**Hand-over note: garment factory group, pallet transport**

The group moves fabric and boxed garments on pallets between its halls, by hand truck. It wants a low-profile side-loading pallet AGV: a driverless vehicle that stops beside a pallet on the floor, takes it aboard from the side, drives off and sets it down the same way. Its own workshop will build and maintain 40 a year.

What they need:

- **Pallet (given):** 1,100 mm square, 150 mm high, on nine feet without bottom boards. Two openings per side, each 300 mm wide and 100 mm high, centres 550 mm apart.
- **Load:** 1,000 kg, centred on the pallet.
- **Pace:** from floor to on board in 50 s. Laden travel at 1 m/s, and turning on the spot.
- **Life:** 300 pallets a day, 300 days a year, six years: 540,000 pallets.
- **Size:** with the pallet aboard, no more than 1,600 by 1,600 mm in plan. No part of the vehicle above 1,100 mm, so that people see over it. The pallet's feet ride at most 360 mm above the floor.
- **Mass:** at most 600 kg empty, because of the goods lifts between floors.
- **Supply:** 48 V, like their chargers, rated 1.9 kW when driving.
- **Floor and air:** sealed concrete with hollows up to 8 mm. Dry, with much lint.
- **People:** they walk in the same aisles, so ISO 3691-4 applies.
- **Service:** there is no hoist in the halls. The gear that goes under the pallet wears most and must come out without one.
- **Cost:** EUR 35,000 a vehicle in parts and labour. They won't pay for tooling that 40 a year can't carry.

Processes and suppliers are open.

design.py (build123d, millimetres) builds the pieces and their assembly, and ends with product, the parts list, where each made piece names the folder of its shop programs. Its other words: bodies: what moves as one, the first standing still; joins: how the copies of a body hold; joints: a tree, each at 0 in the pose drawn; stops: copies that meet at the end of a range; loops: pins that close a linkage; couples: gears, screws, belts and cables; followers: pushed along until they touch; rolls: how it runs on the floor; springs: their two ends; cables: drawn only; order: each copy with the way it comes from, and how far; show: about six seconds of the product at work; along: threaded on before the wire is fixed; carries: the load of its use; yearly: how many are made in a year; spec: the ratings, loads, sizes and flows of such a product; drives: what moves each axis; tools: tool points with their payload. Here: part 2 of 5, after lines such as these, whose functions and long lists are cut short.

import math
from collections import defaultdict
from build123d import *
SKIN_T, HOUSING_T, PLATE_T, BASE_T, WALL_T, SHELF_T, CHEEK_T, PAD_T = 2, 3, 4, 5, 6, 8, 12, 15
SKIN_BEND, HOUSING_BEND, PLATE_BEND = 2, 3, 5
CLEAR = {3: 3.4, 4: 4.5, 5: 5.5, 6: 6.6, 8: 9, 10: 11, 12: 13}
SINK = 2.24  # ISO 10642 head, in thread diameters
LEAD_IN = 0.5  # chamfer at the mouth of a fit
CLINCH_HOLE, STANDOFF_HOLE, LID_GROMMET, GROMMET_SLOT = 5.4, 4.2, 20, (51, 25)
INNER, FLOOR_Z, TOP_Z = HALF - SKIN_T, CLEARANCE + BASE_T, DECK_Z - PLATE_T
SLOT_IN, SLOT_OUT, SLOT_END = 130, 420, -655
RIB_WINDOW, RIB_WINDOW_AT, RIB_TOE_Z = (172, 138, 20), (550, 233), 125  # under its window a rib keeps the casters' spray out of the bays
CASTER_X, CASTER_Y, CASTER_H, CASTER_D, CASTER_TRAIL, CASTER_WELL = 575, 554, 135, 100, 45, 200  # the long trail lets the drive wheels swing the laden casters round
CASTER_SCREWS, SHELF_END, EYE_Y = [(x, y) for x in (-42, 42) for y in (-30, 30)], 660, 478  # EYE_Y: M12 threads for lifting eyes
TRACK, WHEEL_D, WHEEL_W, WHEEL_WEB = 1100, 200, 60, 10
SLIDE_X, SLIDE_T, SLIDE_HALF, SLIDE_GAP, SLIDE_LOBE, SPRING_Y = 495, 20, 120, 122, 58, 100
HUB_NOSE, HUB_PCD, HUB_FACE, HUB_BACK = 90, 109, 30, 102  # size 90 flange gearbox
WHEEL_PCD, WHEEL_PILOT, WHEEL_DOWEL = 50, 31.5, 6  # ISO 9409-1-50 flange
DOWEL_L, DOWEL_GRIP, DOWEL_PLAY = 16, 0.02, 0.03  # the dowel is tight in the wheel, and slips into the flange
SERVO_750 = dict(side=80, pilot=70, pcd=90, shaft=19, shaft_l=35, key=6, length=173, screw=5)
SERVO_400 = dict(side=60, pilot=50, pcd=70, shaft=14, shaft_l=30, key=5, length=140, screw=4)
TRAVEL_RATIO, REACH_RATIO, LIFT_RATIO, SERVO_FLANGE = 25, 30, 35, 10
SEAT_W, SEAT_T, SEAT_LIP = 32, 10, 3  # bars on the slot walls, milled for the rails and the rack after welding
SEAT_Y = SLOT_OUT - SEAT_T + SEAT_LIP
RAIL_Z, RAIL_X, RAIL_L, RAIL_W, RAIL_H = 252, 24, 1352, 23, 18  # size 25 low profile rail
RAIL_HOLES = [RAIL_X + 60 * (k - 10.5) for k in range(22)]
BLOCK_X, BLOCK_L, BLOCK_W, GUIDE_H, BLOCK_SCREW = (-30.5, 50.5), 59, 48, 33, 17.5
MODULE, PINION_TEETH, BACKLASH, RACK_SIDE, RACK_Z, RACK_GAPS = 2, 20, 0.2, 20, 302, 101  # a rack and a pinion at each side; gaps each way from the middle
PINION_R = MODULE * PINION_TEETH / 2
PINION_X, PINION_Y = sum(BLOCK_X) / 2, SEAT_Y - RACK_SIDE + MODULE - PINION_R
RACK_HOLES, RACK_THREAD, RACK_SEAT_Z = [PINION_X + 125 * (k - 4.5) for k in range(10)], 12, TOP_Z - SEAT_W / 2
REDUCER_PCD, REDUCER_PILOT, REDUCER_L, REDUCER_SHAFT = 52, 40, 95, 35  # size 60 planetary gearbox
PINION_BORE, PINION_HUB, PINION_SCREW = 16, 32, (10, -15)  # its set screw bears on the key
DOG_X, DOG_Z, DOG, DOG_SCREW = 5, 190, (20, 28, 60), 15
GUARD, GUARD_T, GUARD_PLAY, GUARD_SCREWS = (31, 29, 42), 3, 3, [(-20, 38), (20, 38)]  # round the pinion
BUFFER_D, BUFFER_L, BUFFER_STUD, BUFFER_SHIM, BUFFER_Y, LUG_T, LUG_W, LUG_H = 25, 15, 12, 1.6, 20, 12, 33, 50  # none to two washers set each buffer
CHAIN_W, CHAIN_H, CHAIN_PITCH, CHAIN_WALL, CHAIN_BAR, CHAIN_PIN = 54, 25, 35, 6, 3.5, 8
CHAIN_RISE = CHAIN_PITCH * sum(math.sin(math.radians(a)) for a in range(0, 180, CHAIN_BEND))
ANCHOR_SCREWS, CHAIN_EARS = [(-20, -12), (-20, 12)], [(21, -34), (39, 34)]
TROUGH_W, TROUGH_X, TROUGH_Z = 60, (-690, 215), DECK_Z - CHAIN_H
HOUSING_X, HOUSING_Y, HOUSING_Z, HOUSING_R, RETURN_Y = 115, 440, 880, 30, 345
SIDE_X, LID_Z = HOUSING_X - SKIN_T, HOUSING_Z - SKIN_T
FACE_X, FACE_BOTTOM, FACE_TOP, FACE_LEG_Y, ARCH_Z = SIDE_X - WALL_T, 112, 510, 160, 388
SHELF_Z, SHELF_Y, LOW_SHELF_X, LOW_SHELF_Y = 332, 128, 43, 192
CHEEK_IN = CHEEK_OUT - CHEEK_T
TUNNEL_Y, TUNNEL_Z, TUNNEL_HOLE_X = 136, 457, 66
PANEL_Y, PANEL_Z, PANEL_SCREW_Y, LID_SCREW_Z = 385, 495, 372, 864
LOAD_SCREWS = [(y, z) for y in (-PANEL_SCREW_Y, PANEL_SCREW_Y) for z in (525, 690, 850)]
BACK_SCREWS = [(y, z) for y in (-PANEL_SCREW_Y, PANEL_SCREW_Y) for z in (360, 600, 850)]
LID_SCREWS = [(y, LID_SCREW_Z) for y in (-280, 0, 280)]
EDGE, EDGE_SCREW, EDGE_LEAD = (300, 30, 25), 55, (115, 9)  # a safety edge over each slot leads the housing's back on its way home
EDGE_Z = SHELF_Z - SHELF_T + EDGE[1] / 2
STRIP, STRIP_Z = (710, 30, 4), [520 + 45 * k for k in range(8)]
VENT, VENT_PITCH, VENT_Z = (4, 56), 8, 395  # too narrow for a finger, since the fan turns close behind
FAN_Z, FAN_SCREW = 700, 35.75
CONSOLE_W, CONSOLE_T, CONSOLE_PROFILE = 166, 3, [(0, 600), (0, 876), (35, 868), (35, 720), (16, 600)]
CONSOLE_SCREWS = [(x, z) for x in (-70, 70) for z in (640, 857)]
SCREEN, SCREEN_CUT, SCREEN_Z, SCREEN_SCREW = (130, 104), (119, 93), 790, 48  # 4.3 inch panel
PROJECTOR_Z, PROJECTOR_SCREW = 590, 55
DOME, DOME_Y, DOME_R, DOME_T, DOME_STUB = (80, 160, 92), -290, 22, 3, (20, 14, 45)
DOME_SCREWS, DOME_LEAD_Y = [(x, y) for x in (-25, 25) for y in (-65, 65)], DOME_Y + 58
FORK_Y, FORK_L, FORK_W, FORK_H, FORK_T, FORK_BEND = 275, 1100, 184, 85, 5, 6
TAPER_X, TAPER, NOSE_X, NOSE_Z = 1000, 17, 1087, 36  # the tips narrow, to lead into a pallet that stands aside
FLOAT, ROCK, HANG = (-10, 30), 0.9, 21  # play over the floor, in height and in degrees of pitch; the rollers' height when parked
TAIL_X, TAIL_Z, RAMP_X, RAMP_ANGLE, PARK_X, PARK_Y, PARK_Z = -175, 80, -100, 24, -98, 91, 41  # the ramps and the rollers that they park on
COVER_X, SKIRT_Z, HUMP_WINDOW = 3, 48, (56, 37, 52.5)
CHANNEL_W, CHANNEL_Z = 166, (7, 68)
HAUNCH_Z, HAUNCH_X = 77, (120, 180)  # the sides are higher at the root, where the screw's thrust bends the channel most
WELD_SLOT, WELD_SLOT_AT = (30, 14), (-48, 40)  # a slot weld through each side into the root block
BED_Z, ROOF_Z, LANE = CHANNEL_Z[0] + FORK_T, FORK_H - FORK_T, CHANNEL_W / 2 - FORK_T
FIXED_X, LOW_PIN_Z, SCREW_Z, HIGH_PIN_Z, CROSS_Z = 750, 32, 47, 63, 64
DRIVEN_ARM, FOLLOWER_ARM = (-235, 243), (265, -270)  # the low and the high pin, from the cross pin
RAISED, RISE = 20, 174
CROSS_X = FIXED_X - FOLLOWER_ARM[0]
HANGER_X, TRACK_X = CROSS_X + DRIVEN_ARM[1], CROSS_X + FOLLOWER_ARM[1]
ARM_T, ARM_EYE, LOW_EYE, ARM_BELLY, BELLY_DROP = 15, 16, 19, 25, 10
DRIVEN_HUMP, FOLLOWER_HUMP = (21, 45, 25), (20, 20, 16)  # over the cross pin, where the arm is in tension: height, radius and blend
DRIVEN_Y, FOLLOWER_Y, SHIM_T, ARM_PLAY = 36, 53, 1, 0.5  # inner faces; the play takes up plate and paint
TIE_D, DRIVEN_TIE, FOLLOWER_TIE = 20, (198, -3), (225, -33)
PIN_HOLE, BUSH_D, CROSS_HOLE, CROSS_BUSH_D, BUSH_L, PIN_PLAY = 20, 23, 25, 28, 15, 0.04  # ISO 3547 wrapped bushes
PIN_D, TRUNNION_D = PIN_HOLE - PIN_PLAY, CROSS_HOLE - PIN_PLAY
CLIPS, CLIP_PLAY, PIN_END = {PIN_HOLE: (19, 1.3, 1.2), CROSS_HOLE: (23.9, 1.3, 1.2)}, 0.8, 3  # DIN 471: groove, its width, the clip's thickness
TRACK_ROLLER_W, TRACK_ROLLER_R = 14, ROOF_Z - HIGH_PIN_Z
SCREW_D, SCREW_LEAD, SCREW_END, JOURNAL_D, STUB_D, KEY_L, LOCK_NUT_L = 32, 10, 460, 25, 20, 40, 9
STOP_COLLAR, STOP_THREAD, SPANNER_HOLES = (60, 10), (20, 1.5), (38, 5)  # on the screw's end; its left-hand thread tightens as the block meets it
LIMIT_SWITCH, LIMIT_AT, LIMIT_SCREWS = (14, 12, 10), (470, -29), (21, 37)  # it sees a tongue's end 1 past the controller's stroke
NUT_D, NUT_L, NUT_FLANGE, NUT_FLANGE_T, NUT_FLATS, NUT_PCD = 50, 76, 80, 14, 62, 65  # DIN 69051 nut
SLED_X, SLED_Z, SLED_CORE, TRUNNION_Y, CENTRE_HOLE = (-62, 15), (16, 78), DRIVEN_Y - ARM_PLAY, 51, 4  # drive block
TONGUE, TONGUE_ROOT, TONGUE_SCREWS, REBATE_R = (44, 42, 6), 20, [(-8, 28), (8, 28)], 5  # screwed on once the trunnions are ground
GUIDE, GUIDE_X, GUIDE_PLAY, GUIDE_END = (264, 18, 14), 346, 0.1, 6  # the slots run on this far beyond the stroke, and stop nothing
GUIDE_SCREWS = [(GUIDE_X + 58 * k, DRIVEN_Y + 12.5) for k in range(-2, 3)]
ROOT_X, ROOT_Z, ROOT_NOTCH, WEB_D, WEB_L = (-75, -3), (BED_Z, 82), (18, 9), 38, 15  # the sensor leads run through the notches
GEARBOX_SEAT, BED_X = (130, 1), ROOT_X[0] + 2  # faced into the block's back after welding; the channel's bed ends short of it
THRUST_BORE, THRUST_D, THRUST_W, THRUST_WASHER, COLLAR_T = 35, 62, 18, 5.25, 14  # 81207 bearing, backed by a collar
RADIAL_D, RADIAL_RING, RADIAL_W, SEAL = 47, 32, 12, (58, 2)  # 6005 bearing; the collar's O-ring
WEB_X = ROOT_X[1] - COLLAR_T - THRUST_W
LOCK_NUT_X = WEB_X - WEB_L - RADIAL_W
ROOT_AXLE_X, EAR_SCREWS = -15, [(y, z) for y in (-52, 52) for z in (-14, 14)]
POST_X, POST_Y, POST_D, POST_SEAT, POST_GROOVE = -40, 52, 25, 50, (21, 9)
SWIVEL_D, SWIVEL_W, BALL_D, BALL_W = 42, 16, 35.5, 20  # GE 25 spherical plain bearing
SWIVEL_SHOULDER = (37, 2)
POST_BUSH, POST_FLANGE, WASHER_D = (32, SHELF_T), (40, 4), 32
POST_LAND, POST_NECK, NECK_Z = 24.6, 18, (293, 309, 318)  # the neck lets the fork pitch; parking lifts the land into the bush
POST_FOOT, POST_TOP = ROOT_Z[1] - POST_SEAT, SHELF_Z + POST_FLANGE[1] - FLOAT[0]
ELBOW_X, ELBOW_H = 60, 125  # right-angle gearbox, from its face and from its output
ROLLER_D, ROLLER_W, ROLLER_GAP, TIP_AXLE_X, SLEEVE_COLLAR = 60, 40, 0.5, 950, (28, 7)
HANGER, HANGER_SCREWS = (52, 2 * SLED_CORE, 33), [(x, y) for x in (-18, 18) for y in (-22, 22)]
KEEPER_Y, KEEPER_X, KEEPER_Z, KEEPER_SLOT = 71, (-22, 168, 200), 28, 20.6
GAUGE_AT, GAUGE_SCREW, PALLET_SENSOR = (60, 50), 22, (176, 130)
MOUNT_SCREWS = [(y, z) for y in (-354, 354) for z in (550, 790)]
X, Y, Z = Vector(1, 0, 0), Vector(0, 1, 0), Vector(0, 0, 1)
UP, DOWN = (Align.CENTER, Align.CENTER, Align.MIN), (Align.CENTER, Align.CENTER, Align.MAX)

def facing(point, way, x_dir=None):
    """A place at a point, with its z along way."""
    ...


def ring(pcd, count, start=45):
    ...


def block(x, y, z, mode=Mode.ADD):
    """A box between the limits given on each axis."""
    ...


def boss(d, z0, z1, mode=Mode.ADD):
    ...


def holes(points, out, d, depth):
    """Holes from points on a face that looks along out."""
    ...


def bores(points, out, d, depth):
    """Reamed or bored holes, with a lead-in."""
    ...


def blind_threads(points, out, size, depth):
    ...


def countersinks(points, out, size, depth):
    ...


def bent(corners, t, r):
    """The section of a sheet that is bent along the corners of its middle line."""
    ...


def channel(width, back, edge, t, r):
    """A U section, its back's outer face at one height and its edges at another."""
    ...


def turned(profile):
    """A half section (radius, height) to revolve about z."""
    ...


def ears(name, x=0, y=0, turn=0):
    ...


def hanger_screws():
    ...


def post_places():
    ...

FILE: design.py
def make_lower_shelf():
    """The swivels are pressed down on to its shoulders; its underside stops the rising fork."""
    with BuildPart() as p:
        block((LOW_SHELF_X, FACE_X), (LOW_SHELF_Y, CHEEK_IN), (-PAD_T / 2, PAD_T / 2))
        bores(mouths := [(x, y, PAD_T / 2) for x, y in post_places()], Z, SWIVEL_D, PAD_T - SWIVEL_SHOULDER[1])
        holes(mouths, Z, SWIVEL_SHOULDER[0], PAD_T)
    return p.part


def make_chain_tunnel():
    with BuildPart() as p:
        extrude(Plane.YZ.offset(-SIDE_X) * channel(2 * TUNNEL_Y, TUNNEL_Z + PLATE_T, SHELF_Z, PLATE_T, PLATE_BEND), amount=SIDE_X + FACE_X, dir=X)
        with BuildSketch(Plane.XY.offset(TUNNEL_Z)):
            with Locations((TUNNEL_HOLE_X, 0)):
                RectangleRounded(56, CHAIN_W, 12)
        extrude(amount=PLATE_T, mode=Mode.SUBTRACT)
        holes(hanger_screws(), Z, 6.2, PLATE_T)
    return p.part


def make_stop_dog():
    with BuildPart() as p:
        block((-DOG[0] / 2, DOG[0] / 2), (0, DOG[1]), (-DOG[2] / 2, DOG[2] / 2))
        blind_threads([(0, 0, s * DOG_SCREW) for s in (-1, 1)], -Y, 6, 15)
    return p.part


def make_pinion_guard():
    """It hangs under the shelf about the pinion's axis; the rack passes through its -y side, where its ends keep fingers out of the mesh."""
    (half, back, depth), roof = GUARD, SHELF_Z - SHELF_T
    teeth, wall = MODULE - PINION_R + GUARD_PLAY, PINION_Y + SEAT_LIP + GUARD_PLAY - SEAT_Y
    with BuildPart() as p:
        block((-half, half), (teeth, back), (-depth, 0))
        fillet(p.edges().filter_by(Axis.Z).group_by(Axis.Y)[-1], 8)
        with BuildSketch(Plane.XY.offset(-PLATE_T)):
            with Locations((0, back)):
                RectangleRounded(2 * half, 2 * (GUARD_SCREWS[0][1] + 8 - back), 6)
        extrude(amount=PLATE_T)
        with BuildSketch():
            with Locations((0, -GUARD_T)):
                RectangleRounded(2 * (half - GUARD_T), 2 * back, 5)
        extrude(amount=GUARD_T - depth, mode=Mode.SUBTRACT)
        block((-half, half), (wall, teeth), (-depth, GUARD_T - depth))
        for x in ((-half, GUARD_T - half), (half - GUARD_T, half)):  # under the rack, over it, and over its seat
            block(x, (wall, teeth), (-depth, RACK_Z - RACK_SIDE / 2 - GUARD_PLAY - roof))
            block(x, (wall - SEAT_LIP, teeth), (RACK_Z + RACK_SIDE / 2 + GUARD_PLAY - roof, 0))
            block(x, (PINION_Y + GUARD_PLAY - SLOT_OUT, teeth), (TOP_Z + GUARD_PLAY - roof, 0))
        holes([(x, y, 0) for x, y in GUARD_SCREWS], Z, CLEAR[4], PLATE_T)
    return p.part


# Housing

def housing_end(vent_z):
    """A rolled end of the housing, toward -y, with its vents."""
    x, y = SIDE_X - HOUSING_T / 2, HOUSING_Y - HOUSING_T / 2
    section = bent([(-x, -RETURN_Y), (-x, -y), (x, -y), (x, -RETURN_Y)], HOUSING_T, HOUSING_R - HOUSING_T)
    extrude(Plane.XY.offset(SHELF_Z) * section, amount=LID_Z - SHELF_Z)
    with BuildSketch(Plane.XZ.offset(HOUSING_Y)) as vents:
        with Locations((0, vent_z)), GridLocations(VENT_PITCH, 0, 10, 1):
            SlotOverall(VENT[1], VENT[0], rotation=90)
    extrude(vents.sketch, amount=-HOUSING_T, mode=Mode.SUBTRACT)


def panel_holes(load_side):
    """For the clinch nuts of the panels and the studs of the drive plate."""
    for side, screws, d in ((load_side, LOAD_SCREWS, CLINCH_HOLE), (-load_side, BACK_SCREWS, CLINCH_HOLE), (-load_side, MOUNT_SCREWS, 5)):
        holes([(side * SIDE_X, y, z) for y, z in screws if y < 0], X * side, d, HOUSING_T)


def make_console_end():
    with BuildPart() as p:
        housing_end(VENT_Z)
        panel_holes(1)
        holes([(x, -HOUSING_Y, z) for x, z in CONSOLE_SCREWS], -Y, CLEAR[4], HOUSING_T)
        holes([(s * x, -HOUSING_Y, z) for s in (-1, 1) for x, z in ((SCREEN_SCREW, SCREEN_Z), (PROJECTOR_SCREW, PROJECTOR_Z))], -Y, CLEAR[4], HOUSING_T)
        holes([(0, -HOUSING_Y, SCREEN_Z)], -Y, 30, HOUSING_T)
        holes([(0, -HOUSING_Y, PROJECTOR_Z)], -Y, 10, HOUSING_T)
    return p.part


def fan_screws():
    return [(s * FAN_SCREW, FAN_Z + s * FAN_SCREW) for s in (-1, 1)]


def make_fan_end():
    with BuildPart() as p:
        housing_end(FAN_Z)
        panel_holes(-1)
        holes([(x, -HOUSING_Y, z) for x, z in fan_screws()], -Y, CLEAR[4], HOUSING_T)
    return p.part


def make_housing_lid():
    flange_half, relief = RETURN_Y - 5, SKIN_T + SKIN_BEND + 2
    with BuildPart() as p:
        with BuildSketch(Plane.XY.offset(LID_Z)):
            RectangleRounded(2 * SIDE_X, 2 * HOUSING_Y, HOUSING_R)
            with GridLocations(2 * SIDE_X, 0, 2, 1):
                Rectangle(2 * relief, 2 * flange_half + 6, mode=Mode.SUBTRACT)
        extrude(amount=SKIN_T)
        extrude(Plane.XZ * channel(2 * SIDE_X, HOUSING_Z, LID_SCREW_Z - 10, SKIN_T, SKIN_BEND), amount=flange_half, both=True)
        for side in (-1, 1):
            holes([(side * SIDE_X, y, z) for y, z in LID_SCREWS], X * side, CLINCH_HOLE, SKIN_T)
        holes([(x, DOME_Y + y, HOUSING_Z) for x, y in DOME_SCREWS], Z, CLEAR[4], SKIN_T)
        holes([(x, y, HOUSING_Z) for x, y in ears("Wireless client", 0, DOME_Y, 90)], Z, 4, SKIN_T)
        holes([(0, DOME_LEAD_Y, HOUSING_Z)], Z, LID_GROMMET, SKIN_T)
    return p.part


def make_load_panel():
    with BuildPart() as p:
        with BuildSketch(Plane.YZ):
            with Locations((0, (PANEL_Z + LID_Z) / 2)):
                RectangleRounded(2 * PANEL_Y, LID_Z - PANEL_Z, 4)
        extrude(amount=SKIN_T)
        holes([(SKIN_T, y, z) for y, z in LOAD_SCREWS + LID_SCREWS], X, CLEAR[4], SKIN_T)
    return p.part


def make_load_strip():
    with BuildPart() as p:
        with BuildSketch(Plane.YZ):
            RectangleRounded(*STRIP[:2], 4)
        extrude(amount=STRIP[2])
    return p.part


def edge_screws():
    return [(s * FORK_Y + y, EDGE_Z) for s in (-1, 1) for y in (-EDGE_SCREW, EDGE_SCREW)]


def make_back_panel():
    bottom = SHELF_Z - SHELF_T
    with BuildPart() as p:
        with BuildSketch(Plane.YZ):
            with Locations((0, (bottom + LID_Z) / 2)):
                RectangleRounded(2 * PANEL_Y, LID_Z - bottom, 4)
            with Locations((0, bottom)):
                RectangleRounded(CHAIN_W + 26, 2 * (TUNNEL_Z + 8 - bottom), 12, mode=Mode.SUBTRACT)
        extrude(amount=-SKIN_T)
        holes([(0, y, z) for y, z in BACK_SCREWS + LID_SCREWS + edge_screws()], X, CLEAR[4], SKIN_T)
        holes([(0, s * (FORK_Y - EDGE_LEAD[0]), EDGE_Z) for s in (-1, 1)], X, EDGE_LEAD[1] + 1, SKIN_T)
    return p.part


def make_console():
    depth = CONSOLE_PROFILE[2][0]
    with BuildPart() as p:
        with BuildSketch(Plane.YZ):
            Polygon(*((-y, z) for y, z in CONSOLE_PROFILE), align=None)
        extrude(amount=CONSOLE_W / 2, both=True)
        offset(amount=-CONSOLE_T, openings=p.faces().sort_by(Axis.Y)[-1], kind=Kind.INTERSECTION)
        fillet(p.edges().filter_by(lambda e: abs(abs(e.center().X) - CONSOLE_W / 2) < 0.01 and e.center().Y < -1), 4)
        for x, z in CONSOLE_SCREWS:
            with Locations(facing((x, 0, z), -Y)):
                Cylinder(6, depth - 1 if z > SCREEN_Z else 20, align=UP)
        holes([(x, 0, z) for x, z in CONSOLE_SCREWS], Y, 3, 14)
        block((-SCREEN_CUT[0] / 2, SCREEN_CUT[0] / 2), (-depth, 0), (SCREEN_Z - SCREEN_CUT[1] / 2, SCREEN_Z + SCREEN_CUT[1] / 2), Mode.SUBTRACT)
    return p.part


def make_antenna_dome():
    with BuildPart() as p:
        Box(*DOME, align=UP)
        fillet(p.edges().filter_by(lambda e: e.center().Z > 1), DOME_R)
        offset(amount=-DOME_T, openings=p.faces().sort_by(Axis.Z)[0])
        with BuildSketch():
            with Locations(*DOME_SCREWS):
                Circle(11)
        extrude(amount=18)
        holes([(x, y, 0) for x, y in DOME_SCREWS], -Z, 3, 14)
        d, height, y = DOME_STUB
        with Locations((0, y, DOME[2])):
            boss(d, 0, height)
            boss(d - 2 * DOME_T, -DOME_T, height - DOME_T, Mode.SUBTRACT)
        fillet(p.edges().sort_by(Axis.Z)[-1], DOME_T)
    return p.part


# Forks

def tip_corners(width, start, end, inset=0):
    """The plan of a fork's tip, set in from its outside."""
    angle = math.radians(TAPER)
    half = [(x, width / 2 - inset / math.cos(angle) - (x - TAPER_X) * math.tan(angle)) for x in (start, end - inset)]
    return [*((x, -y) for x, y in half), *reversed(half)]


def tip_plate(width, end, z):
    """The back of a U section runs on as a tapered plate, beyond a relief at each bend."""
    with BuildSketch(Plane.XY.offset(z)) as plan:
        Polygon(*tip_corners(width, TAPER_X + FORK_T, end), align=None)
        fillet(plan.vertices().group_by(Axis.X)[-1], FORK_BEND + FORK_T)
        with Locations((TAPER_X, 0)):
            Rectangle(FORK_T, width - 2 * (FORK_BEND + FORK_T), align=(Align.MIN, Align.CENTER))
    extrude(plan.sketch, amount=FORK_T)


def tip_band(width, end, low, high):
    extrude(Plane.XY.offset(low) * bent(tip_corners(width, TAPER_X + 1, end, FORK_T / 2), FORK_T, FORK_BEND), amount=high - low, dir=Z)


def make_fork_channel():
    """Its sides run on behind as ramps, which lift the fork off the floor in the last of its way home."""
    side, rest, (bottom, edge) = CHANNEL_W / 2, PARK_Z + TRACK_ROLLER_R - HANG, CHANNEL_Z
    slope = math.tan(math.radians(RAMP_ANGLE))
    with BuildPart() as p:
        extrude(Plane.YZ.offset(TAIL_X) * channel(CHANNEL_W, bottom, TAIL_Z, FORK_T, FORK_BEND), amount=TAPER_X - TAIL_X, dir=X)
        tip_plate(CHANNEL_W, NOSE_X, bottom)
        with BuildSketch(Plane.XZ) as ramp:
            Polygon((TAIL_X, 0), (BED_X, 0), (BED_X, rest), (RAMP_X, rest), (TAIL_X, rest + (RAMP_X - TAIL_X) * slope), align=None)
            fillet(ramp.vertices().sort_by_distance(Vector(BED_X, rest))[0], 5)
            shoulder = [(RAMP_X - (z - edge) / slope, z) for z in (TAIL_Z, HAUNCH_Z)]
            Polygon(*shoulder, (HAUNCH_X[0], HAUNCH_Z), (HAUNCH_X[1], edge), (TAPER_X, edge), (TAPER_X, TAIL_Z), align=None)
            with Locations(WELD_SLOT_AT):
                SlotOverall(*WELD_SLOT)
        extrude(amount=side, both=True, mode=Mode.SUBTRACT)
        with BuildSketch(Plane.XY.offset(CHANNEL_Z[0])):
            with Locations((TIP_AXLE_X, 0)):
                RectangleRounded(ROLLER_D + 4, 2 * ROLLER_W + 10, 5)
        extrude(amount=FORK_T, mode=Mode.SUBTRACT)
        for s in (-1, 1):
            bores([(FIXED_X, s * side, LOW_PIN_Z)], Y * s, CROSS_HOLE, FORK_T)
            bores([(TIP_AXLE_X, s * side, ROLLER_D / 2)], Y * s, PIN_HOLE, FORK_T)
            holes([(ROOT_AXLE_X, s * side, ROLLER_D / 2)], Y * s, CLEAR[12], FORK_T)
            countersinks([(x, s * y, CHANNEL_Z[0]) for x, y in GUIDE_SCREWS], -Z, 5, FORK_T)
        holes([(GAUGE_AT[0] + s * GAUGE_SCREW, GAUGE_AT[1], BED_Z) for s in (-1, 1)], Z, 4, FORK_T)
        holes([(LIMIT_AT[0] + x, LIMIT_AT[1], BED_Z) for x in LIMIT_SCREWS], Z, 4, FORK_T)
    return p.part


def make_pivot_lug():
    rise = LOW_PIN_Z - BED_Z
    with BuildPart() as p:
        with BuildSketch(Plane.XZ) as side:
            Polygon((-LOW_EYE, -rise), (100, -rise), (100, 6 - rise), (18, LOW_EYE), (-LOW_EYE, LOW_EYE), align=None)
            fillet(side.vertices().group_by(Axis.Y)[-1], LOW_EYE - 1)
        extrude(amount=ARM_T / 2, both=True)
        bores([(0, ARM_T / 2, 0)], Y, CROSS_HOLE, ARM_T)
    return p.part


def make_fork_nose():
    with BuildPart() as p:
        tip_band(CHANNEL_W, NOSE_X, BED_Z, CHANNEL_Z[1])
        holes([(NOSE_X, 0, NOSE_Z)], X, 12, FORK_T)  # M12 x 1
    return p.part


def make_cover_nose():
    with BuildPart() as p:
        tip_band(FORK_W, FORK_L, SKIRT_Z, ROOF_Z)
    return p.part


def make_fork_cover():
    with BuildPart() as p:
        extrude(Plane.YZ.offset(COVER_X) * channel(FORK_W, FORK_H, SKIRT_Z, FORK_T, FORK_BEND), amount=TAPER_X - COVER_X, dir=X)
        tip_plate(FORK_W, FORK_L, ROOF_Z)
        with BuildSketch(Plane.XZ):
            Polygon((COVER_X, SKIRT_Z), (COVER_X + 20, SKIRT_Z), (COVER_X, SKIRT_Z + 14), align=None)  # clear of the root rollers
        extrude(amount=FORK_W / 2, both=True, mode=Mode.SUBTRACT)
        with BuildSketch(Plane.XY.offset(ROOF_Z)):
            with Locations(*((CROSS_X, s * HUMP_WINDOW[2]) for s in (-1, 1))):
                RectangleRounded(*HUMP_WINDOW[:2], 4)  # the shut arms' humps stand in these
        extrude(amount=FORK_T, mode=Mode.SUBTRACT)
        countersinks([(HANGER_X + x, y, FORK_H) for x, y in HANGER_SCREWS], Z, 5, FORK_T)
    return p.part


def make_roller_keeper():
    """Its slot is open behind, so that the cover slides on over the rollers' journals."""
    back, slot_end, front = KEEPER_X
    with BuildPart() as p:
        with BuildSketch(Plane.XZ) as side:
            with Locations((back, KEEPER_Z)):
                Rectangle(front - back, ROOF_Z - KEEPER_Z, align=Align.MIN)
            fillet(side.vertices().group_by(Axis.Y)[0], 8)
            with Locations((back, HIGH_PIN_Z)):
                SlotCenterToCenter(2 * (slot_end - back), KEEPER_SLOT, mode=Mode.SUBTRACT)
        extrude(amount=PLATE_T / 2, both=True)
    return p.part


def make_cover_hanger():
    length, width, height = HANGER
    with BuildPart() as p:
        block((-length / 2, length / 2), (-width / 2, width / 2), (-height, 0))
        bores([(0, width / 2, HIGH_PIN_Z - ROOF_Z)], Y, PIN_HOLE, width)
        blind_threads([(x, y, 0) for x, y in HANGER_SCREWS], Z, 5, 14)
        holes([(length / 2, 0, HIGH_PIN_Z - ROOF_Z)], X, 6, length / 2)  # the pin's set screw
    return p.part


def arm_pins(arm):
    """The low and the high pin of a shut arm, from its cross pin."""
    low_z = SCREW_Z if arm == DRIVEN_ARM else LOW_PIN_Z
    return Vector(arm[0], 0, low_z - CROSS_Z), Vector(arm[1], 0, HIGH_PIN_Z - CROSS_Z)


def arm_seats(arm):
    low, high = arm_pins(arm)
    return (low, CROSS_BUSH_D), (Vector(), CROSS_BUSH_D), (high, BUSH_D)


def tangents(a, ra, b, rb):
    """The corners of the web between two circles."""
    turn = math.degrees(math.acos((ra - rb) / (b - a).length))
    right, left = ((b - a).normalized().rotate(Axis.Z, s * turn) for s in (-1, 1))
    return a + right * ra, b + right * rb, b + left * rb, a + left * ra


def cranked_arm(arm, tie, hump):
    """About its cross pin, as it lies shut. Both faces are alike, so that it serves on either side."""
    screw, belly = Vector(tie[0], 0, tie[1]), Vector(0, -BELLY_DROP)
    height, crown, blend = hump
    with BuildPart() as p:
        with BuildSketch(Plane.XZ):
            with Locations((0, height - crown)):
                Circle(crown)
            Rectangle(2 * crown, 2 * height, align=(Align.CENTER, Align.MIN), mode=Mode.INTERSECT)
            for pin_, r in zip(arm_pins(arm), (LOW_EYE, ARM_EYE)):
                Polygon(*tangents(belly, ARM_BELLY, eye := Vector(pin_.X, pin_.Z), r), align=None)
                with Locations(eye):
                    Circle(r)
            with Locations(belly):
                Circle(ARM_BELLY)
        extrude(amount=ARM_T / 2, both=True)
        fillet(p.edges().filter_by(Axis.Y).filter_by(lambda e: height / 2 < abs(e.center().X) < crown and e.center().Z > 0), blend)
        for out in (Y, -Y):
            for centre, d in arm_seats(arm):
                bores([centre + out * ARM_T / 2], out, d, ARM_T)
            countersinks([screw + out * ARM_T / 2], out, 6, ARM_T)
    return p.part


def make_scissor_arm():
    return cranked_arm(DRIVEN_ARM, DRIVEN_TIE, DRIVEN_HUMP)


def make_follower_arm():
    return cranked_arm(FOLLOWER_ARM, FOLLOWER_TIE, FOLLOWER_HUMP)


def rod_profile(d, length, edge=0.5):
    return [(0, -length / 2), (d / 2 - edge, -length / 2), (d / 2, edge - length / 2), (d / 2, length / 2 - edge), (d / 2 - edge, length / 2), (0, length / 2)]


def tapped_rod(d, length, size, depth):
    with BuildPart() as p:
        revolve(turned(rod_profile(d, length)), Axis.Z)
        for s in (-1, 1):
            blind_threads([(0, 0, s * length / 2)], Z * s, size, depth)
    return p.part


def make_short_tie():
    return tapped_rod(TIE_D, 2 * DRIVEN_Y, 6, 14)


def make_long_tie():
    return tapped_rod(TIE_D, 2 * FOLLOWER_Y, 6, 14)


def guide_post_profile():
    """Heights from the floor."""
    r, land, neck, (root, width) = POST_D / 2, POST_LAND / 2, POST_NECK / 2, POST_GROOVE
    low, high = SCREW_Z - width / 2, SCREW_Z + width / 2
    return [(0, POST_FOOT), (r - 1, POST_FOOT), (r, POST_FOOT + 1), (r, low), (root / 2, low), (root / 2, high), (r, high),
            (r, NECK_Z[0] - 1), (land, NECK_Z[0]), (land, NECK_Z[1]), (neck, NECK_Z[2]), (neck, POST_TOP - 0.5), (neck - 0.5, POST_TOP), (0, POST_TOP)]


def make_guide_post():
    with BuildPart() as p:
        revolve(turned(guide_post_profile()), Axis.Z)
        blind_threads([(0, 0, POST_TOP)], Z, 8, 18)
    return p.part


def make_post_washer():
    with BuildPart() as p:
        boss(WASHER_D, 0, WALL_T)
        holes([(0, 0, WALL_T)], Z, CLEAR[8], WALL_T)
    return p.part


def groove(z, size=PIN_HOLE):
    """A circlip groove that begins at height z."""
    r, (d, width, _) = (size - PIN_PLAY) / 2, CLIPS[size]
    return [(r, z), (d / 2, z), (d / 2, z + width), (r, z + width)]


def clipped_end(z, size=PIN_HOLE):
    """The end of a pin whose circlip lies against a face at height z."""
    r, end = (size - PIN_PLAY) / 2, z + CLIP_PLAY + CLIPS[size][1] + PIN_END
    return [*groove(z + CLIP_PLAY, size), (r, end - 1), (r - 1, end), (0, end)]


def pin_profile(half, size=PIN_HOLE):
    """A pin with a circlip outside each of two faces, half from its middle."""
    end = clipped_end(half, size)
    return [(r, -z) for r, z in reversed(end)] + end


def pin(profile):
    with BuildPart() as p:
        revolve(turned(profile), Axis.Z)
    return p.part


def make_long_pin():
    return pin(pin_profile(CHANNEL_W / 2))


def make_pivot_pin():
    return pin(pin_profile(CHANNEL_W / 2, CROSS_HOLE))


def make_cross_pin():
    return pin(pin_profile(FOLLOWER_Y + ARM_T, CROSS_HOLE))


def hanger_pin_profile():
    return rod_profile(PIN_D, 2 * (DRIVEN_Y + ARM_T), 1)


def make_hanger_pin():
    return pin(hanger_pin_profile())


def track_roller_profile():
    r, face, end = TRACK_ROLLER_R, -ARM_PLAY, KEEPER_Y + PLATE_T - FOLLOWER_Y
    return [(0, face - TRACK_ROLLER_W), (r - 1, face - TRACK_ROLLER_W), (r, face - TRACK_ROLLER_W + 1), (r, face - 1), (r - 1, face), (PIN_D / 2, face),
            *groove(ARM_T + CLIP_PLAY), (PIN_D / 2, end - 0.5), (PIN_D / 2 - 0.5, end), (0, end)]


def make_track_roller():
    return pin(track_roller_profile())


def sleeve_profile():
    d, t = SLEEVE_COLLAR
    end = t + ROLLER_W + ROLLER_GAP
    return [(0, 0), (d / 2 - 0.5, 0), (d / 2, 0.5), (d / 2, t), (PIN_D / 2, t), (PIN_D / 2, end - 0.5), (PIN_D / 2 - 0.5, end), (0, end)]


def make_roller_sleeve():
    with BuildPart() as p:
        revolve(turned(sleeve_profile()), Axis.Z)
        holes([(0, 0, 0)], -Z, CLEAR[12], sleeve_profile()[-1][1])
    return p.part


def make_axle_spacer():
    with BuildPart() as p:
        boss(25, 0, LANE - ROLLER_W - 2 * ROLLER_GAP)
        boss(21, 0, LANE, Mode.SUBTRACT)
    return p.part


def nut_screws():
    return ring(NUT_PCD, 4)


def tongue_screws(z):
    return [(x, s * y, z) for s in (-1, 1) for x, y in TONGUE_SCREWS]


def make_drive_block():
    """Its origin is under the trunnions, which lie on the screw's axis. Nothing else stands out from its sides, so that they are ground between centres."""
    length, _, thickness = TONGUE
    r, centre = TRUNNION_D / 2, CENTRE_HOLE / 2
    trunnion = [(0, 0), (r, 0), (r, TRUNNION_Y - LEAD_IN), (r - LEAD_IN, TRUNNION_Y), (centre, TRUNNION_Y), (0, TRUNNION_Y - centre / math.tan(math.radians(30)))]
    with BuildPart() as p:
        block(SLED_X, (-SLED_CORE, SLED_CORE), SLED_Z)
        with BuildSketch(Plane.XY.offset(SLED_Z[0])):
            with GridLocations(0, 2 * SLED_CORE, 1, 2):
                RectangleRounded(length + 2 * REBATE_R, 2 * (SLED_CORE - TONGUE_ROOT), REBATE_R)
        extrude(amount=thickness, mode=Mode.SUBTRACT)
        for s in (-1, 1):
            place = facing((0, 0, SCREW_Z), Y * s)
            revolve(place * turned(trunnion), Axis(place.position, Y))
        bores([(SLED_X[0], 0, SCREW_Z)], -X, NUT_D, SLED_X[1] - SLED_X[0])
        blind_threads([(SLED_X[0], y, SCREW_Z + z) for y, z in nut_screws()], -X, 8, 19)
        blind_threads(tongue_screws(SLED_Z[0] + thickness), -Z, 5, 8)
    return p.part

def make_block_tongue():
    """It is short, so that the block can tip with the nut."""
    length, reach, thickness = TONGUE
    with BuildPart() as p:
        block((-length / 2, length / 2), (TONGUE_ROOT, reach), (0, thickness))
        countersinks([(x, y, 0) for x, y in TONGUE_SCREWS], -Z, 5, thickness)
    return p.part


def make_stop_collar():
    """The drive block meets it all round the screw, so an overrun's thrust stays within screw, nut and block."""
    d, t = STOP_COLLAR
    with BuildPart() as p:
        revolve(turned(rod_profile(d, t)), Axis.Z)
        holes([(0, 0, t / 2)], Z, STOP_THREAD[0], t)
        holes([(x, y, t / 2) for x, y in ring(SPANNER_HOLES[0], 2, 0)], Z, SPANNER_HOLES[1], t)
    return p.part


def guide_slot():
    """Its length, width and depth, and the height of its middle in the bar."""
    stroke = scissor(RISE)["foot"].X - scissor(0)["foot"].X
    width = TONGUE[2] + 2 * GUIDE_PLAY
    return round(stroke) + TONGUE[0] + 2 * GUIDE_END + width, width, TONGUE[1] + ARM_PLAY - DRIVEN_Y, SLED_Z[0] + TONGUE[2] / 2 - BED_Z


def make_guide_bar():
    """It stands on z = 0, its greased slot opening at y = 0."""
    length, width, depth, z = guide_slot()
    with BuildPart() as p:
        Box(*GUIDE, align=(Align.CENTER, Align.MIN, Align.MIN))
        with BuildSketch(Plane.XZ):
            with Locations((0, z)):
                SlotOverall(length, width)
        extrude(amount=-depth, mode=Mode.SUBTRACT)
        holes([(x - GUIDE_X, y - DRIVEN_Y, 0) for x, y in GUIDE_SCREWS], -Z, 5, GUIDE[2])
    return p.part


def make_root_block():
    """It is faced to suit its channel, and welded to the channel's sides only, 47 from the bearings: on each a 5 mm fillet in front and behind,
    3.5 along the top, and a slot weld. The front fillets' toes are ground. The seats of bearings and gearbox are finished after that."""
    (back, front), (bottom, top), (notch_w, notch_h) = ROOT_X, ROOT_Z, ROOT_NOTCH
    with BuildPart() as p:
        block(ends := (back - GEARBOX_SEAT[1], front), (-LANE, LANE), ROOT_Z)
        block((ends[0], back), (-GEARBOX_SEAT[0] / 2, GEARBOX_SEAT[0] / 2), ROOT_Z, Mode.SUBTRACT)
        bores([(front, 0, SCREW_Z)], X, THRUST_D, front - WEB_X)
        holes([(front, 0, SCREW_Z)], X, WEB_D, front - back)
        bores([(back, 0, SCREW_Z)], -X, RADIAL_D, WEB_X - WEB_L - back)
        holes([(LOCK_NUT_X - LOCK_NUT_L / 2, 0, top)], Z, 6, top - SCREW_Z)  # a key reaches the shaft nut's set screw through this
        blind_threads([(back, y, SCREW_Z + z) for y, z in EAR_SCREWS], -X, 6, 12)
        for s in (-1, 1):
            block(ends, (s * (LANE - notch_w), s * LANE), (bottom, bottom + notch_h), Mode.SUBTRACT)
            bores([(POST_X, s * POST_Y, top)], Z, POST_D, POST_SEAT)
            holes([(back, s * POST_Y, SCREW_Z)], -X, 8, POST_X - back)  # the post's set screw
            blind_threads([(ROOT_AXLE_X, s * LANE, ROLLER_D / 2)], Y * s, 12, 18)
    return p.part


def collar_profile():
    """From the screw's shoulder back: a flange that backs the whole of the thrust washer and carries the seal, the washer's seat, and a sleeve to the rear bearing."""
    rim, root, seat, sleeve = THRUST_D / 2 - 0.2, SEAL[0] / 2 + 0.3, THRUST_BORE / 2, RADIAL_RING / 2
    low, high, step_ = COLLAR_T / 2 - 0.65 * SEAL[1], COLLAR_T / 2 + 0.65 * SEAL[1], COLLAR_T + THRUST_W
    return [(0, 0), (rim - 0.5, 0), (rim, 0.5), (rim, low), (root, low), (root, high), (rim, high), (rim, COLLAR_T), (seat, COLLAR_T),
            (seat, step_ - 0.5), (seat - 0.5, step_), (sleeve, step_), (sleeve, step_ + WEB_L - 0.3), (sleeve - 0.3, step_ + WEB_L), (0, step_ + WEB_L)]


def make_thrust_collar():
    with BuildPart() as p:
        revolve(turned(collar_profile()), Axis.Z)
        holes([(0, 0, 0)], -Z, JOURNAL_D, collar_profile()[-1][1])
    return p.part


def scissor(rise):
    """The scissor with its cross pin so far up: the places of the arms and the cover, the driven arms' foot, and the angles of all three."""
    (foot, hanger), (pivot, track) = arm_pins(DRIVEN_ARM), arm_pins(FOLLOWER_ARM)
    climb, fall = (math.degrees(math.asin((rise - low.Z) / low.length) + math.asin(low.Z / low.length)) for low in (foot, pivot))
    cross = Pos(Vector(FIXED_X, 0, LOW_PIN_Z) - pivot.rotate(Axis.Y, fall))
    driven, follower = cross * Rot(Y=-climb), cross * Rot(Y=fall)
    top = (driven * Pos(hanger)).position
    span = top - (follower * Pos(track)).position
    tilt = math.degrees(math.atan2(span.Z, span.X))
    cover = Pos(top) * Rot(Y=-tilt) * Pos(-HANGER_X, 0, -HIGH_PIN_Z)
    return {"driven": driven, "follower": follower, "cover": cover, "foot": (driven * Pos(foot)).position, "climb": climb, "fall": fall, "fold": climb - tilt}


def scissor_range(value):
    return [value(scissor(rise)) - value(scissor(RAISED)) for rise in (0, RISE)]


# Standard parts

def socket_screw(d, length, head, key, top):
    with BuildPart() as p:
        tip = min(0.12 * d, 0.6)
        revolve(turned([(0, -length), (d / 2 - tip, -length), (d / 2, tip - length), *head, (0, top)]), Axis.Z)
        with BuildSketch(Plane.XY.offset(top)):
            RegularPolygon(key / 2, 6, major_radius=False)
        extrude(amount=-0.35 * d, mode=Mode.SUBTRACT)
    return p.part


def make_cap_screw(d, length):
    r, key = {4: (3.5, 3), 5: (4.25, 4), 6: (5, 5), 8: (6.5, 6)}[d]
    return socket_screw(d, length, [(d / 2, 0), (r, 0), (r, 0.9 * d), (0.9 * r, d)], key, d)


def make_button_screw(d, length):
    r, key, k = *{3: (2.85, 2), 4: (3.8, 2.5), 5: (4.75, 3), 6: (5.25, 4), 8: (7, 5)}[d], 0.55 * d
    return socket_screw(d, length, [(d / 2, 0), (r, 0), (r, 0.15 * k), (0.9 * r, 0.4 * k), (0.7 * r, 0.75 * k), (0.45 * r, k)], key, k)


def make_flat_screw(d, length):
    return socket_screw(d, length, [(d / 2, (1 - SINK) * d / 2), (SINK * d / 2, 0)], {4: 2.5, 5: 3, 6: 4}[d], 0)


def make_set_screw(d, length):
    return socket_screw(d, length, [(d / 2, 0)], d / 2, 0)


def make_dowel(d, length):
    with BuildPart() as p:
        boss(d, 0, length)
        chamfer(p.edges().filter_by(GeomType.CIRCLE), d / 10)
    return p.part


def make_o_ring(bore, cord):
    with BuildPart() as p:
        Torus((bore + cord) / 2, cord / 2)
    return p.part


def make_tapping_screw(d=4.2, length=13):
    with BuildPart() as p:
        revolve(turned([(0, -length), (0.4, -length), (d / 2, 0.8 * d - length), (d / 2, 0), (4, 0), (4, 1.8), (2.6, 3.1), (0, 3.1)]), Axis.Z)
    return p.part


def make_shoulder_screw():
    return socket_screw(5, 9, [(2.5, 0), (3, 0), (3, PLATE_T + 0.2), (5, PLATE_T + 0.2), (5, PLATE_T + 4.7)], 3, PLATE_T + 4.7)


def make_hex_bolt(d, length, flats, head):
    with BuildPart() as p:
        with BuildSketch():
            RegularPolygon(flats / 2, 6, major_radius=False)
        extrude(amount=head)
        boss(d, -length, 0)
    return p.part


def make_nut(d, flats, height):
    with BuildPart() as p:
        with BuildSketch():
            RegularPolygon(flats / 2, 6, major_radius=False)
            Circle(d / 2, mode=Mode.SUBTRACT)
        extrude(amount=height)
    return p.part


def make_clinch_nut():
    with BuildPart() as p:
        boss(7.9, 0, 2)
        boss(CLINCH_HOLE, -0.9, 0)
        boss(4, -0.9, 2, Mode.SUBTRACT)
    return p.part


def make_grommet(hole, wall):
    with BuildPart() as p:
        boss(hole, 0, wall)
        boss(hole + 2, -1.5, 0)
        boss(hole + 2, wall, wall + 1.5)
        boss(hole - 3.5, -1.5, wall + 1.5, Mode.SUBTRACT)
    return p.part


def make_slot_grommet(wall):
    with BuildPart() as p:
        for grow, z, height, mode in ((0, 0, wall, Mode.ADD), (2, -1.5, 1.5, Mode.ADD), (2, wall, 1.5, Mode.ADD), (-3, -1.5, wall + 3, Mode.SUBTRACT)):
            with BuildSketch(Plane.XY.offset(z)):
                SlotOverall(*(size + grow for size in GROMMET_SLOT))
            extrude(amount=height, mode=mode)
    return p.part


def make_edge_trim():
    width, height, r = RIB_WINDOW
    with BuildPart() as p:
        for grow, z, depth, mode in ((0, 0, PLATE_T, Mode.ADD), (2, -1.5, 1.5, Mode.ADD), (2, PLATE_T, 1.5, Mode.ADD), (-3, -1.5, PLATE_T + 3, Mode.SUBTRACT)):
            with BuildSketch(Plane.XY.offset(z)):
                RectangleRounded(width + grow, height + grow, r + grow / 2)
            extrude(amount=depth, mode=mode)
    return p.part


def make_ring(bore, outer, length):
    with BuildPart() as p:
        boss(outer, 0, length)
        boss(bore, 0, length, Mode.SUBTRACT)
    return p.part


def make_rod(d, z0, z1):
    with BuildPart() as p:
        boss(d, z0, z1)
    return p.part


def make_circlip(size):
    bore, _, t = CLIPS[size]
    with BuildPart() as p:
        with BuildSketch():
            Circle(bore / 2 + 3)
            with Locations((bore / 2 + 2, 0)):
                RectangleRounded(4, 10, 1)
            Circle(bore / 2, mode=Mode.SUBTRACT)
            with Locations((bore / 2, 0)):
                Rectangle(9, 2, mode=Mode.SUBTRACT)
        extrude(amount=t)
    return p.part


def make_key():
    with BuildPart() as p:
        with BuildSketch():
            SlotOverall(KEY_L, 6)
        extrude(amount=6)
    return p.part


def make_lock_nut():
    with BuildPart() as p:
        boss(38, 0, LOCK_NUT_L)
        boss(JOURNAL_D, 0, LOCK_NUT_L, Mode.SUBTRACT)
        with PolarLocations(19, 4, 45):
            Box(4, 5, 2 * LOCK_NUT_L, mode=Mode.SUBTRACT)
        holes([(19, 0, LOCK_NUT_L / 2)], X, 5, 19)
    return p.part


# Motors and gearboxes; a servo's shaft points along -z from its face

def make_servo_case(side, pilot, pcd, shaft, length, screw, **_):
    with BuildPart() as p:
        with BuildSketch():
            RectangleRounded(side, side, 4)
        extrude(amount=length)
        holes([(x, y, length) for x, y in ring(pcd, 4)], Z, 3.6 * screw, length - SERVO_FLANGE)
        holes([(x, y, SERVO_FLANGE) for x, y in ring(pcd, 4)], Z, CLEAR[screw], SERVO_FLANGE)
        with BuildSketch(Plane.XY.offset(0.6 * length), Plane.XY.offset(0.85 * length)):
            Rectangle(side + 2, side + 2)
            Rectangle(side - 2, side - 2, mode=Mode.SUBTRACT)
        extrude(amount=1.5, mode=Mode.SUBTRACT)  # the joints of stator, brake and encoder
        boss(pilot - 0.04, -3, 0)
        boss(shaft + 0.1, -3, 30, Mode.SUBTRACT)
        boss(0.5 * side + 1, 29.9, 0.55 * length + 0.1, Mode.SUBTRACT)
        for y in (-11, 11):
            block((side / 2 - 1, side / 2 + 16), (y - 9, y + 9), (length - 24, length - 2))  # power and encoder sockets
    return p.part


def make_servo_rotor(side, shaft, shaft_l, key, length, **_):
    with BuildPart() as p:
        boss(shaft, -shaft_l, 30)
        block((0, (shaft + key - 1) / 2), (-key / 2, key / 2), (2 - shaft_l, -8))  # its DIN 6885 key
        boss(0.5 * side, 30, 0.55 * length)
    return p.part


def servo_socket(face, way, side, pilot, pcd, shaft, screw, **_):
    """The pilot, threads and room with which a gearbox takes its servo."""
    at = facing(face, way)
    holes([face], way, pilot, 4)
    holes([face], way, 2 * shaft + 0.2, 42.1)
    holes([(at * Pos(x, y)).position for x, y in ring(pcd, 4)], way, screw, 12)


def make_input_hub(shaft, shaft_l, key, depth, **_):
    """A gearbox's keyed hub and sun shaft, under the servo's face."""
    with BuildPart() as p:
        boss(2 * shaft, -42, -6)
        boss(12, -depth, -42)
        boss(shaft, -shaft_l, -6, Mode.SUBTRACT)
        block((0, (shaft + key) / 2), (-key / 2, key / 2), (-shaft_l, -6), Mode.SUBTRACT)
    return p.part


def make_wheel_gearbox():
    """Its output points along +z from its mounting face."""
    with BuildPart() as p:
        boss(HUB_NOSE - 0.04, 0, SLIDE_T + 2)
        boss(118, -7, 0)
        boss(94, -62, -7)
        with BuildSketch(Plane.XY.offset(-62)):
            RectangleRounded(SERVO_750["side"], SERVO_750["side"], 4)
        extrude(amount=62 - HUB_BACK)
        holes([(x, y, 0) for x, y in ring(HUB_PCD, 8, 22.5)], Z, CLEAR[5], 7)
        servo_socket((0, 0, -HUB_BACK), -Z, **SERVO_750)
        boss(12.1, -HUB_BACK, -30, Mode.SUBTRACT)
        boss(63.1, -10, SLIDE_T + 2, Mode.SUBTRACT)
        boss(76.2, -30.1, -9.9, Mode.SUBTRACT)
    return p.part


def wheel_screws():
    """Seven of the flange's eight places; the dowel has the first."""
    return ring(WHEEL_PCD, 8, 0)[1:]


def make_wheel_output():
    with BuildPart() as p:
        boss(76, -30, -10)
        boss(63, -10, HUB_FACE)
        boss(12.2, -30, -14.9, Mode.SUBTRACT)
        bores([(0, 0, HUB_FACE)], Z, WHEEL_PILOT, 6)
        bores([(WHEEL_PCD / 2, 0, HUB_FACE)], Z, WHEEL_DOWEL + DOWEL_PLAY, 7)
        holes([(x, y, HUB_FACE) for x, y in wheel_screws()], Z, 6, 14)
    return p.part


def make_wheel_hub():
    """Its origin is the face that lies on the gearbox; its spigot centres it there."""
    inner = TRACK / 2 - WHEEL_W / 2 - SLIDE_X - HUB_FACE
    outer, rim, spigot = inner + WHEEL_W, WHEEL_D / 2 - 15, WHEEL_PILOT / 2 - 0.02
    with BuildPart() as p:
        revolve(turned([(10, -5), (spigot, -5), (spigot, 0), (rim - 7, 0), (rim - 7, inner), (rim, inner), (rim, outer), (rim - 6, outer), (rim - 9, WHEEL_WEB), (10, WHEEL_WEB)]), Axis.Z)
        bores([(WHEEL_PCD / 2, 0, 0)], -Z, WHEEL_DOWEL - DOWEL_GRIP, WHEEL_WEB)
        holes([(x, y, WHEEL_WEB) for x, y in wheel_screws()], Z, CLEAR[6], WHEEL_WEB)
    return p.part


def make_wheel_tyre():
    with BuildPart() as p:
        boss(WHEEL_D, -WHEEL_W / 2, WHEEL_W / 2)
        fillet(p.edges().filter_by(GeomType.CIRCLE), 5)
        boss(WHEEL_D - 30, -WHEEL_W / 2, WHEEL_W / 2, Mode.SUBTRACT)
    return p.part


def make_reach_gearbox():
    """It stands on z = 0, its shaft pointing down."""
    with BuildPart() as p:
        boss(REDUCER_PILOT, -3, 0)
        boss(SERVO_400["side"], 0, REDUCER_L - 35)
        with BuildSketch(Plane.XY.offset(REDUCER_L)):
            RectangleRounded(SERVO_400["side"], SERVO_400["side"], 4)
        extrude(amount=-35)
        holes([(x, y, 0) for x, y in ring(REDUCER_PCD, 4)], -Z, 5, 11)
        servo_socket((0, 0, REDUCER_L), Z, **SERVO_400)
        boss(12.1, 35, REDUCER_L, Mode.SUBTRACT)
        boss(36.2, 14.9, 35.1, Mode.SUBTRACT)
        boss(20.1, -3, 15, Mode.SUBTRACT)
    return p.part


def make_reach_output():
    with BuildPart() as p:
        boss(36, 15, 35)
        boss(12.2, 19.9, 35, Mode.SUBTRACT)
        boss(20, -5, 15)
        boss(PINION_BORE, -REDUCER_SHAFT, -5)
        block((-2.5, 2.5), (0, -PINION_SCREW[0]), (2 - REDUCER_SHAFT, -11))  # its DIN 6885 key
    return p.part


def make_pinion():
    """In the coordinates of its gearbox; a tooth points along -y."""
    base, low = PINION_R * math.cos(math.radians(20)), RACK_Z - SHELF_Z - 10
    involute = lambda r: math.tan(math.acos(base / r)) - math.acos(base / r)
    half = lambda r: (math.pi * MODULE / 4 - BACKLASH / 2) / PINION_R + involute(PINION_R) - involute(max(r, base))
    radii = (PINION_R - 1.25 * MODULE, base, PINION_R - 0.5, PINION_R + 0.3, PINION_R + 1.1, PINION_R + MODULE)
    tooth = [(r, -half(r)) for r in radii] + [(r, half(r)) for r in reversed(radii)]
    with BuildPart() as p:
        with BuildSketch(Plane.XY.offset(low)):
            Polygon(*((r * math.cos(a + math.tau * k / PINION_TEETH), r * math.sin(a + math.tau * k / PINION_TEETH)) for k in range(PINION_TEETH) for r, a in tooth), align=None)
        extrude(amount=20)
        boss(PINION_HUB, low + 20, -5)
        boss(PINION_BORE, low, 0, Mode.SUBTRACT)
        block((-2.5, 2.5), (0, -PINION_SCREW[0] - 0.3), (low, 0), Mode.SUBTRACT)
        holes([(0, -PINION_HUB / 2, PINION_SCREW[1])], -Y, 5, 8)
    return p.part


def make_rack():
    """Its back is on y = 0; a gap lies at x = 0."""
    step, line, slope = math.pi * MODULE, RACK_SIDE - MODULE, math.tan(math.radians(20))
    tip, root = step / 4 + MODULE * slope, step / 4 - 1.25 * MODULE * slope
    gaps = [(k * step + dx, y) for k in range(-RACK_GAPS, RACK_GAPS + 1) for dx, y in ((-tip, RACK_SIDE), (-root, line - 1.25 * MODULE), (root, line - 1.25 * MODULE), (tip, RACK_SIDE))]
    with BuildPart() as p:
        with BuildSketch():
            Polygon((gaps[1][0], 0), (gaps[-2][0], 0), *reversed(gaps[1:-1]), align=None)
        extrude(amount=RACK_SIDE / 2, both=True)
        holes([(x - PINION_X, 0, 0) for x in RACK_HOLES], -Y, 6, RACK_THREAD)
    return p.part


def make_lift_gearbox():
    """Its hollow output lies along x, behind its face at x = 0; the servo stands on top."""
    half = SERVO_750["side"] / 2
    with BuildPart() as p:
        block((-ELBOW_X - half, 0), (-half, half), (-half, half))
        fillet(p.edges().filter_by(Axis.X), 6)
        block((-10, 0), (-62, 62), (-24, 24))
        with Locations((-ELBOW_X, 0, 0)):
            boss(74, half - 6, ELBOW_H - 40)
        with BuildSketch(Plane.XY.offset(ELBOW_H)):
            with Locations((-ELBOW_X, 0)):
                RectangleRounded(2 * half, 2 * half, 4)
        extrude(amount=-40)
        with Locations(facing((0, 0, 0), X)):
            Cylinder(RADIAL_D / 2 - 0.02, 3, align=UP)
        holes([(0, y, z) for y, z in EAR_SCREWS], X, CLEAR[6], 10)
        holes([(3, 0, 0)], X, 36.1, 85)
        holes([(-44.9, 0, 0)], X, 56.2, 30.2)
        servo_socket((-ELBOW_X, 0, ELBOW_H), Z, **SERVO_750)
        holes([(-ELBOW_X, 0, ELBOW_H)], Z, 12.1, ELBOW_H - 20)
    return p.part


def make_lift_output():
    """Along z, from the gearbox's face."""
    with BuildPart() as p:
        boss(36, -80, 2)
        boss(56, -75, -45)
        boss(STUB_D, -52, 2, Mode.SUBTRACT)
        block((-3, 3), (0, STUB_D / 2 + 2.8), (-52, 2), Mode.SUBTRACT)
    return p.part


def make_ball_screw():
    """Along z, in the fork's coordinates, its ends machined to drawing."""
    shoulder, stub, nose, tip = ROOT_X[1], LOCK_NUT_X - LOCK_NUT_L - 2, STOP_THREAD[0] / 2, SCREW_END + STOP_COLLAR[1]
    with BuildPart() as p:
        revolve(turned([(0, ROOT_X[0] - 50), (STUB_D / 2 - 1, ROOT_X[0] - 50), (STUB_D / 2, ROOT_X[0] - 49), (STUB_D / 2, stub), (JOURNAL_D / 2, stub), (JOURNAL_D / 2, shoulder),
                        (SCREW_D / 2, shoulder), (SCREW_D / 2, SCREW_END - 1), (SCREW_D / 2 - 1, SCREW_END), (nose, SCREW_END), (nose, tip - LEAD_IN), (nose - LEAD_IN, tip), (0, tip)]), Axis.Z)
        with BuildSketch(Plane((0, STUB_D / 2 - 3.5, ROOT_X[0] - 26), Z, Y)):
            SlotOverall(KEY_L, 6)
        extrude(amount=6, mode=Mode.SUBTRACT)
    return p.part


def make_ball_nut():
    with BuildPart() as p:
        with BuildSketch():
            Circle(NUT_FLANGE / 2)
            Rectangle(NUT_FLANGE, NUT_FLATS, mode=Mode.INTERSECT)
        extrude(amount=-NUT_FLANGE_T)
        boss(NUT_D - 0.04, 0, NUT_L)
        boss(SCREW_D + 0.1, -NUT_FLANGE_T, NUT_L, Mode.SUBTRACT)
        holes([(x, y, 0) for x, y in nut_screws() + ring(NUT_PCD, 2, 0)], Z, CLEAR[8], NUT_FLANGE_T)
    return p.part


# Guides, wheels and the chain

def rail_section(play=0):
    w = RAIL_W / 2 + play
    half = [(w, 0), (w, 6 - play), (w - 2.5, 8.5 - play), (w - 2.5, 10.5 - play), (w, 13 - play), (w, RAIL_H - 2 + play), (w - 2, RAIL_H + play)]
    with BuildSketch(Plane.YZ) as s:
        Polygon(*half, *((-y, z) for y, z in reversed(half)), align=None)
    return s.sketch


def make_rail():
    with BuildPart() as p:
        extrude(rail_section(), amount=RAIL_L / 2, both=True)
        holes([(x - RAIL_X, 0, RAIL_H) for x in RAIL_HOLES], Z, 7, RAIL_H)
        holes([(x - RAIL_X, 0, RAIL_H) for x in RAIL_HOLES], Z, 11, 9)
    return p.part


def make_rail_block():
    with BuildPart() as p:
        block((-BLOCK_L / 2 + 11, BLOCK_L / 2 - 11), (-BLOCK_W / 2, BLOCK_W / 2), (7, GUIDE_H))
        block((-BLOCK_L / 2, BLOCK_L / 2), (1 - BLOCK_W / 2, BLOCK_W / 2 - 1), (7, GUIDE_H - 1))  # end caps and wipers
        extrude(rail_section(0.05), amount=BLOCK_L / 2, both=True, mode=Mode.SUBTRACT)
        holes([(0, s * BLOCK_SCREW, GUIDE_H) for s in (-1, 1)], Z, 6, 10)
    return p.part


def make_swivel_ring():
    with BuildPart() as p:
        Cylinder(SWIVEL_D / 2 + 0.015, SWIVEL_W)
        Sphere(BALL_D / 2 + 0.03, mode=Mode.SUBTRACT)
    return p.part


def make_swivel_ball():
    with BuildPart() as p:
        Sphere(BALL_D / 2)
        Cylinder(BALL_D, BALL_W, mode=Mode.INTERSECT)
        Cylinder(POST_D / 2 + 0.025, BALL_W, mode=Mode.SUBTRACT)
    return p.part


def make_post_bush():
    """Its flange lies on z = 0."""
    with BuildPart() as p:
        boss(POST_BUSH[0] + 0.05, -POST_BUSH[1], 0)
        boss(POST_FLANGE[0], 0, POST_FLANGE[1])
        boss(POST_D + 0.05, -POST_BUSH[1], POST_FLANGE[1], Mode.SUBTRACT)
    return p.part


def make_fork_roller():
    with BuildPart() as p:
        boss(ROLLER_D, 0, ROLLER_W)
        chamfer(p.edges().filter_by(GeomType.CIRCLE), 2)
        boss(PIN_HOLE, 0, ROLLER_W, Mode.SUBTRACT)
    return p.part


def make_caster_plate():
    with BuildPart() as p:
        with BuildSketch(Plane.XY.offset(CASTER_H)):
            RectangleRounded(110, 85, 10)
        extrude(amount=-8)
        boss(72, CASTER_H - 20, CASTER_H - 8)
        boss(40.1, CASTER_H - 20, CASTER_H - 14, Mode.SUBTRACT)
        boss(56.2, CASTER_H - 15.1, CASTER_H - 8.9, Mode.SUBTRACT)
        holes([(x, y, CASTER_H) for x, y in CASTER_SCREWS], Z, CLEAR[8], 8)
    return p.part


def make_caster_fork():
    top, axle = CASTER_H - 20.1, CASTER_D / 2
    with BuildPart() as p:
        boss(56, CASTER_H - 15, CASTER_H - 9)
        boss(40, top, CASTER_H - 15)
        boss(72, top - 8, top)
        with BuildSketch(Plane.YZ) as leg:
            Polygon((-32, top - 8), (CASTER_TRAIL - 8, axle - 16), (CASTER_TRAIL + 22, axle - 16), (34, top - 8), align=None)
            fillet(leg.vertices().group_by(Axis.Y)[0], 12)
        extrude(amount=6, both=True)
        holes([(6, CASTER_TRAIL, axle)], X, 15.1, 12)
    return p.part


def make_caster_wheels():
    with BuildPart() as p:
        for s in (-1, 1):
            boss(CASTER_D, s * 6.2, s * 34)
        fillet(p.edges().filter_by(GeomType.CIRCLE), 5)
        for s in (-1, 1):
            boss(CASTER_D - 30, s * 30, s * 34, Mode.SUBTRACT)
        boss(15, -34, 34)
    return p.part


def make_buffer():
    with BuildPart() as p:
        boss(BUFFER_D, 0, BUFFER_L)
        boss(6, -BUFFER_STUD, 0)
    return p.part


def chain_link():
    """Along x from its pins to its eyes."""
    r, outer, inner, split = CHAIN_H / 2, CHAIN_W / 2, CHAIN_W / 2 - CHAIN_WALL, (CHAIN_W - CHAIN_WALL) / 2
    middle = (r + 0.5, CHAIN_PITCH - r - 0.5)
    for s in (-1, 1):
        block((0, middle[1]), (s * inner, s * split), (-r, r))
        block((middle[0], CHAIN_PITCH), (s * (split + 0.1), s * outer), (-r, r))
        block(middle, (s * inner, s * outer), (-r, r))
        block(middle, (-inner, inner), (s * (r - CHAIN_BAR), s * r))
        with Locations(facing((0, 0, 0), Y * s)):
            boss(CHAIN_H, inner, split)
            boss(CHAIN_PIN, split, outer)
        with Locations(facing((CHAIN_PITCH, 0, 0), Y * s)):
            boss(CHAIN_H, split + 0.1, outer)
            boss(CHAIN_PIN + 0.2, split, outer, Mode.SUBTRACT)


def make_chain_link():
    with BuildPart() as p:
        chain_link()
    return p.part


def make_chain_anchor():
    with BuildPart() as p:
        chain_link()
        block((-30, CHAIN_PITCH / 2), ((CHAIN_WALL - CHAIN_W) / 2, (CHAIN_W - CHAIN_WALL) / 2), (CHAIN_H / 2 - CHAIN_BAR, CHAIN_H / 2))
        holes([(x, y, CHAIN_H / 2) for x, y in ANCHOR_SCREWS], Z, CLEAR[4], CHAIN_BAR)
        for s in (-1, 1):
            block((CHAIN_PITCH / 2, CHAIN_PITCH + 21), (s * 19, s * 20.9), (6, 8.2))  # tongues over the first link's cross bar
            block((CHAIN_PITCH / 2, CHAIN_PITCH - 13), (s * 19, s * 22), (6, 10))
    return p.part


def chain_end_top():
    return TUNNEL_Z - 0.1 - (TROUGH_Z + CHAIN_H / 2 + CHAIN_RISE)


def make_chain_end():
    with BuildPart() as p:
        chain_link()
        block((14, 46), (-42, 42), (CHAIN_H / 2, chain_end_top()))
        for x, y in CHAIN_EARS:
            with Locations((x, y)):
                boss(12, chain_end_top() - 12, CHAIN_H / 2)
        holes([(x, y, chain_end_top()) for x, y in CHAIN_EARS], Z, 5, 12)
    return p.part
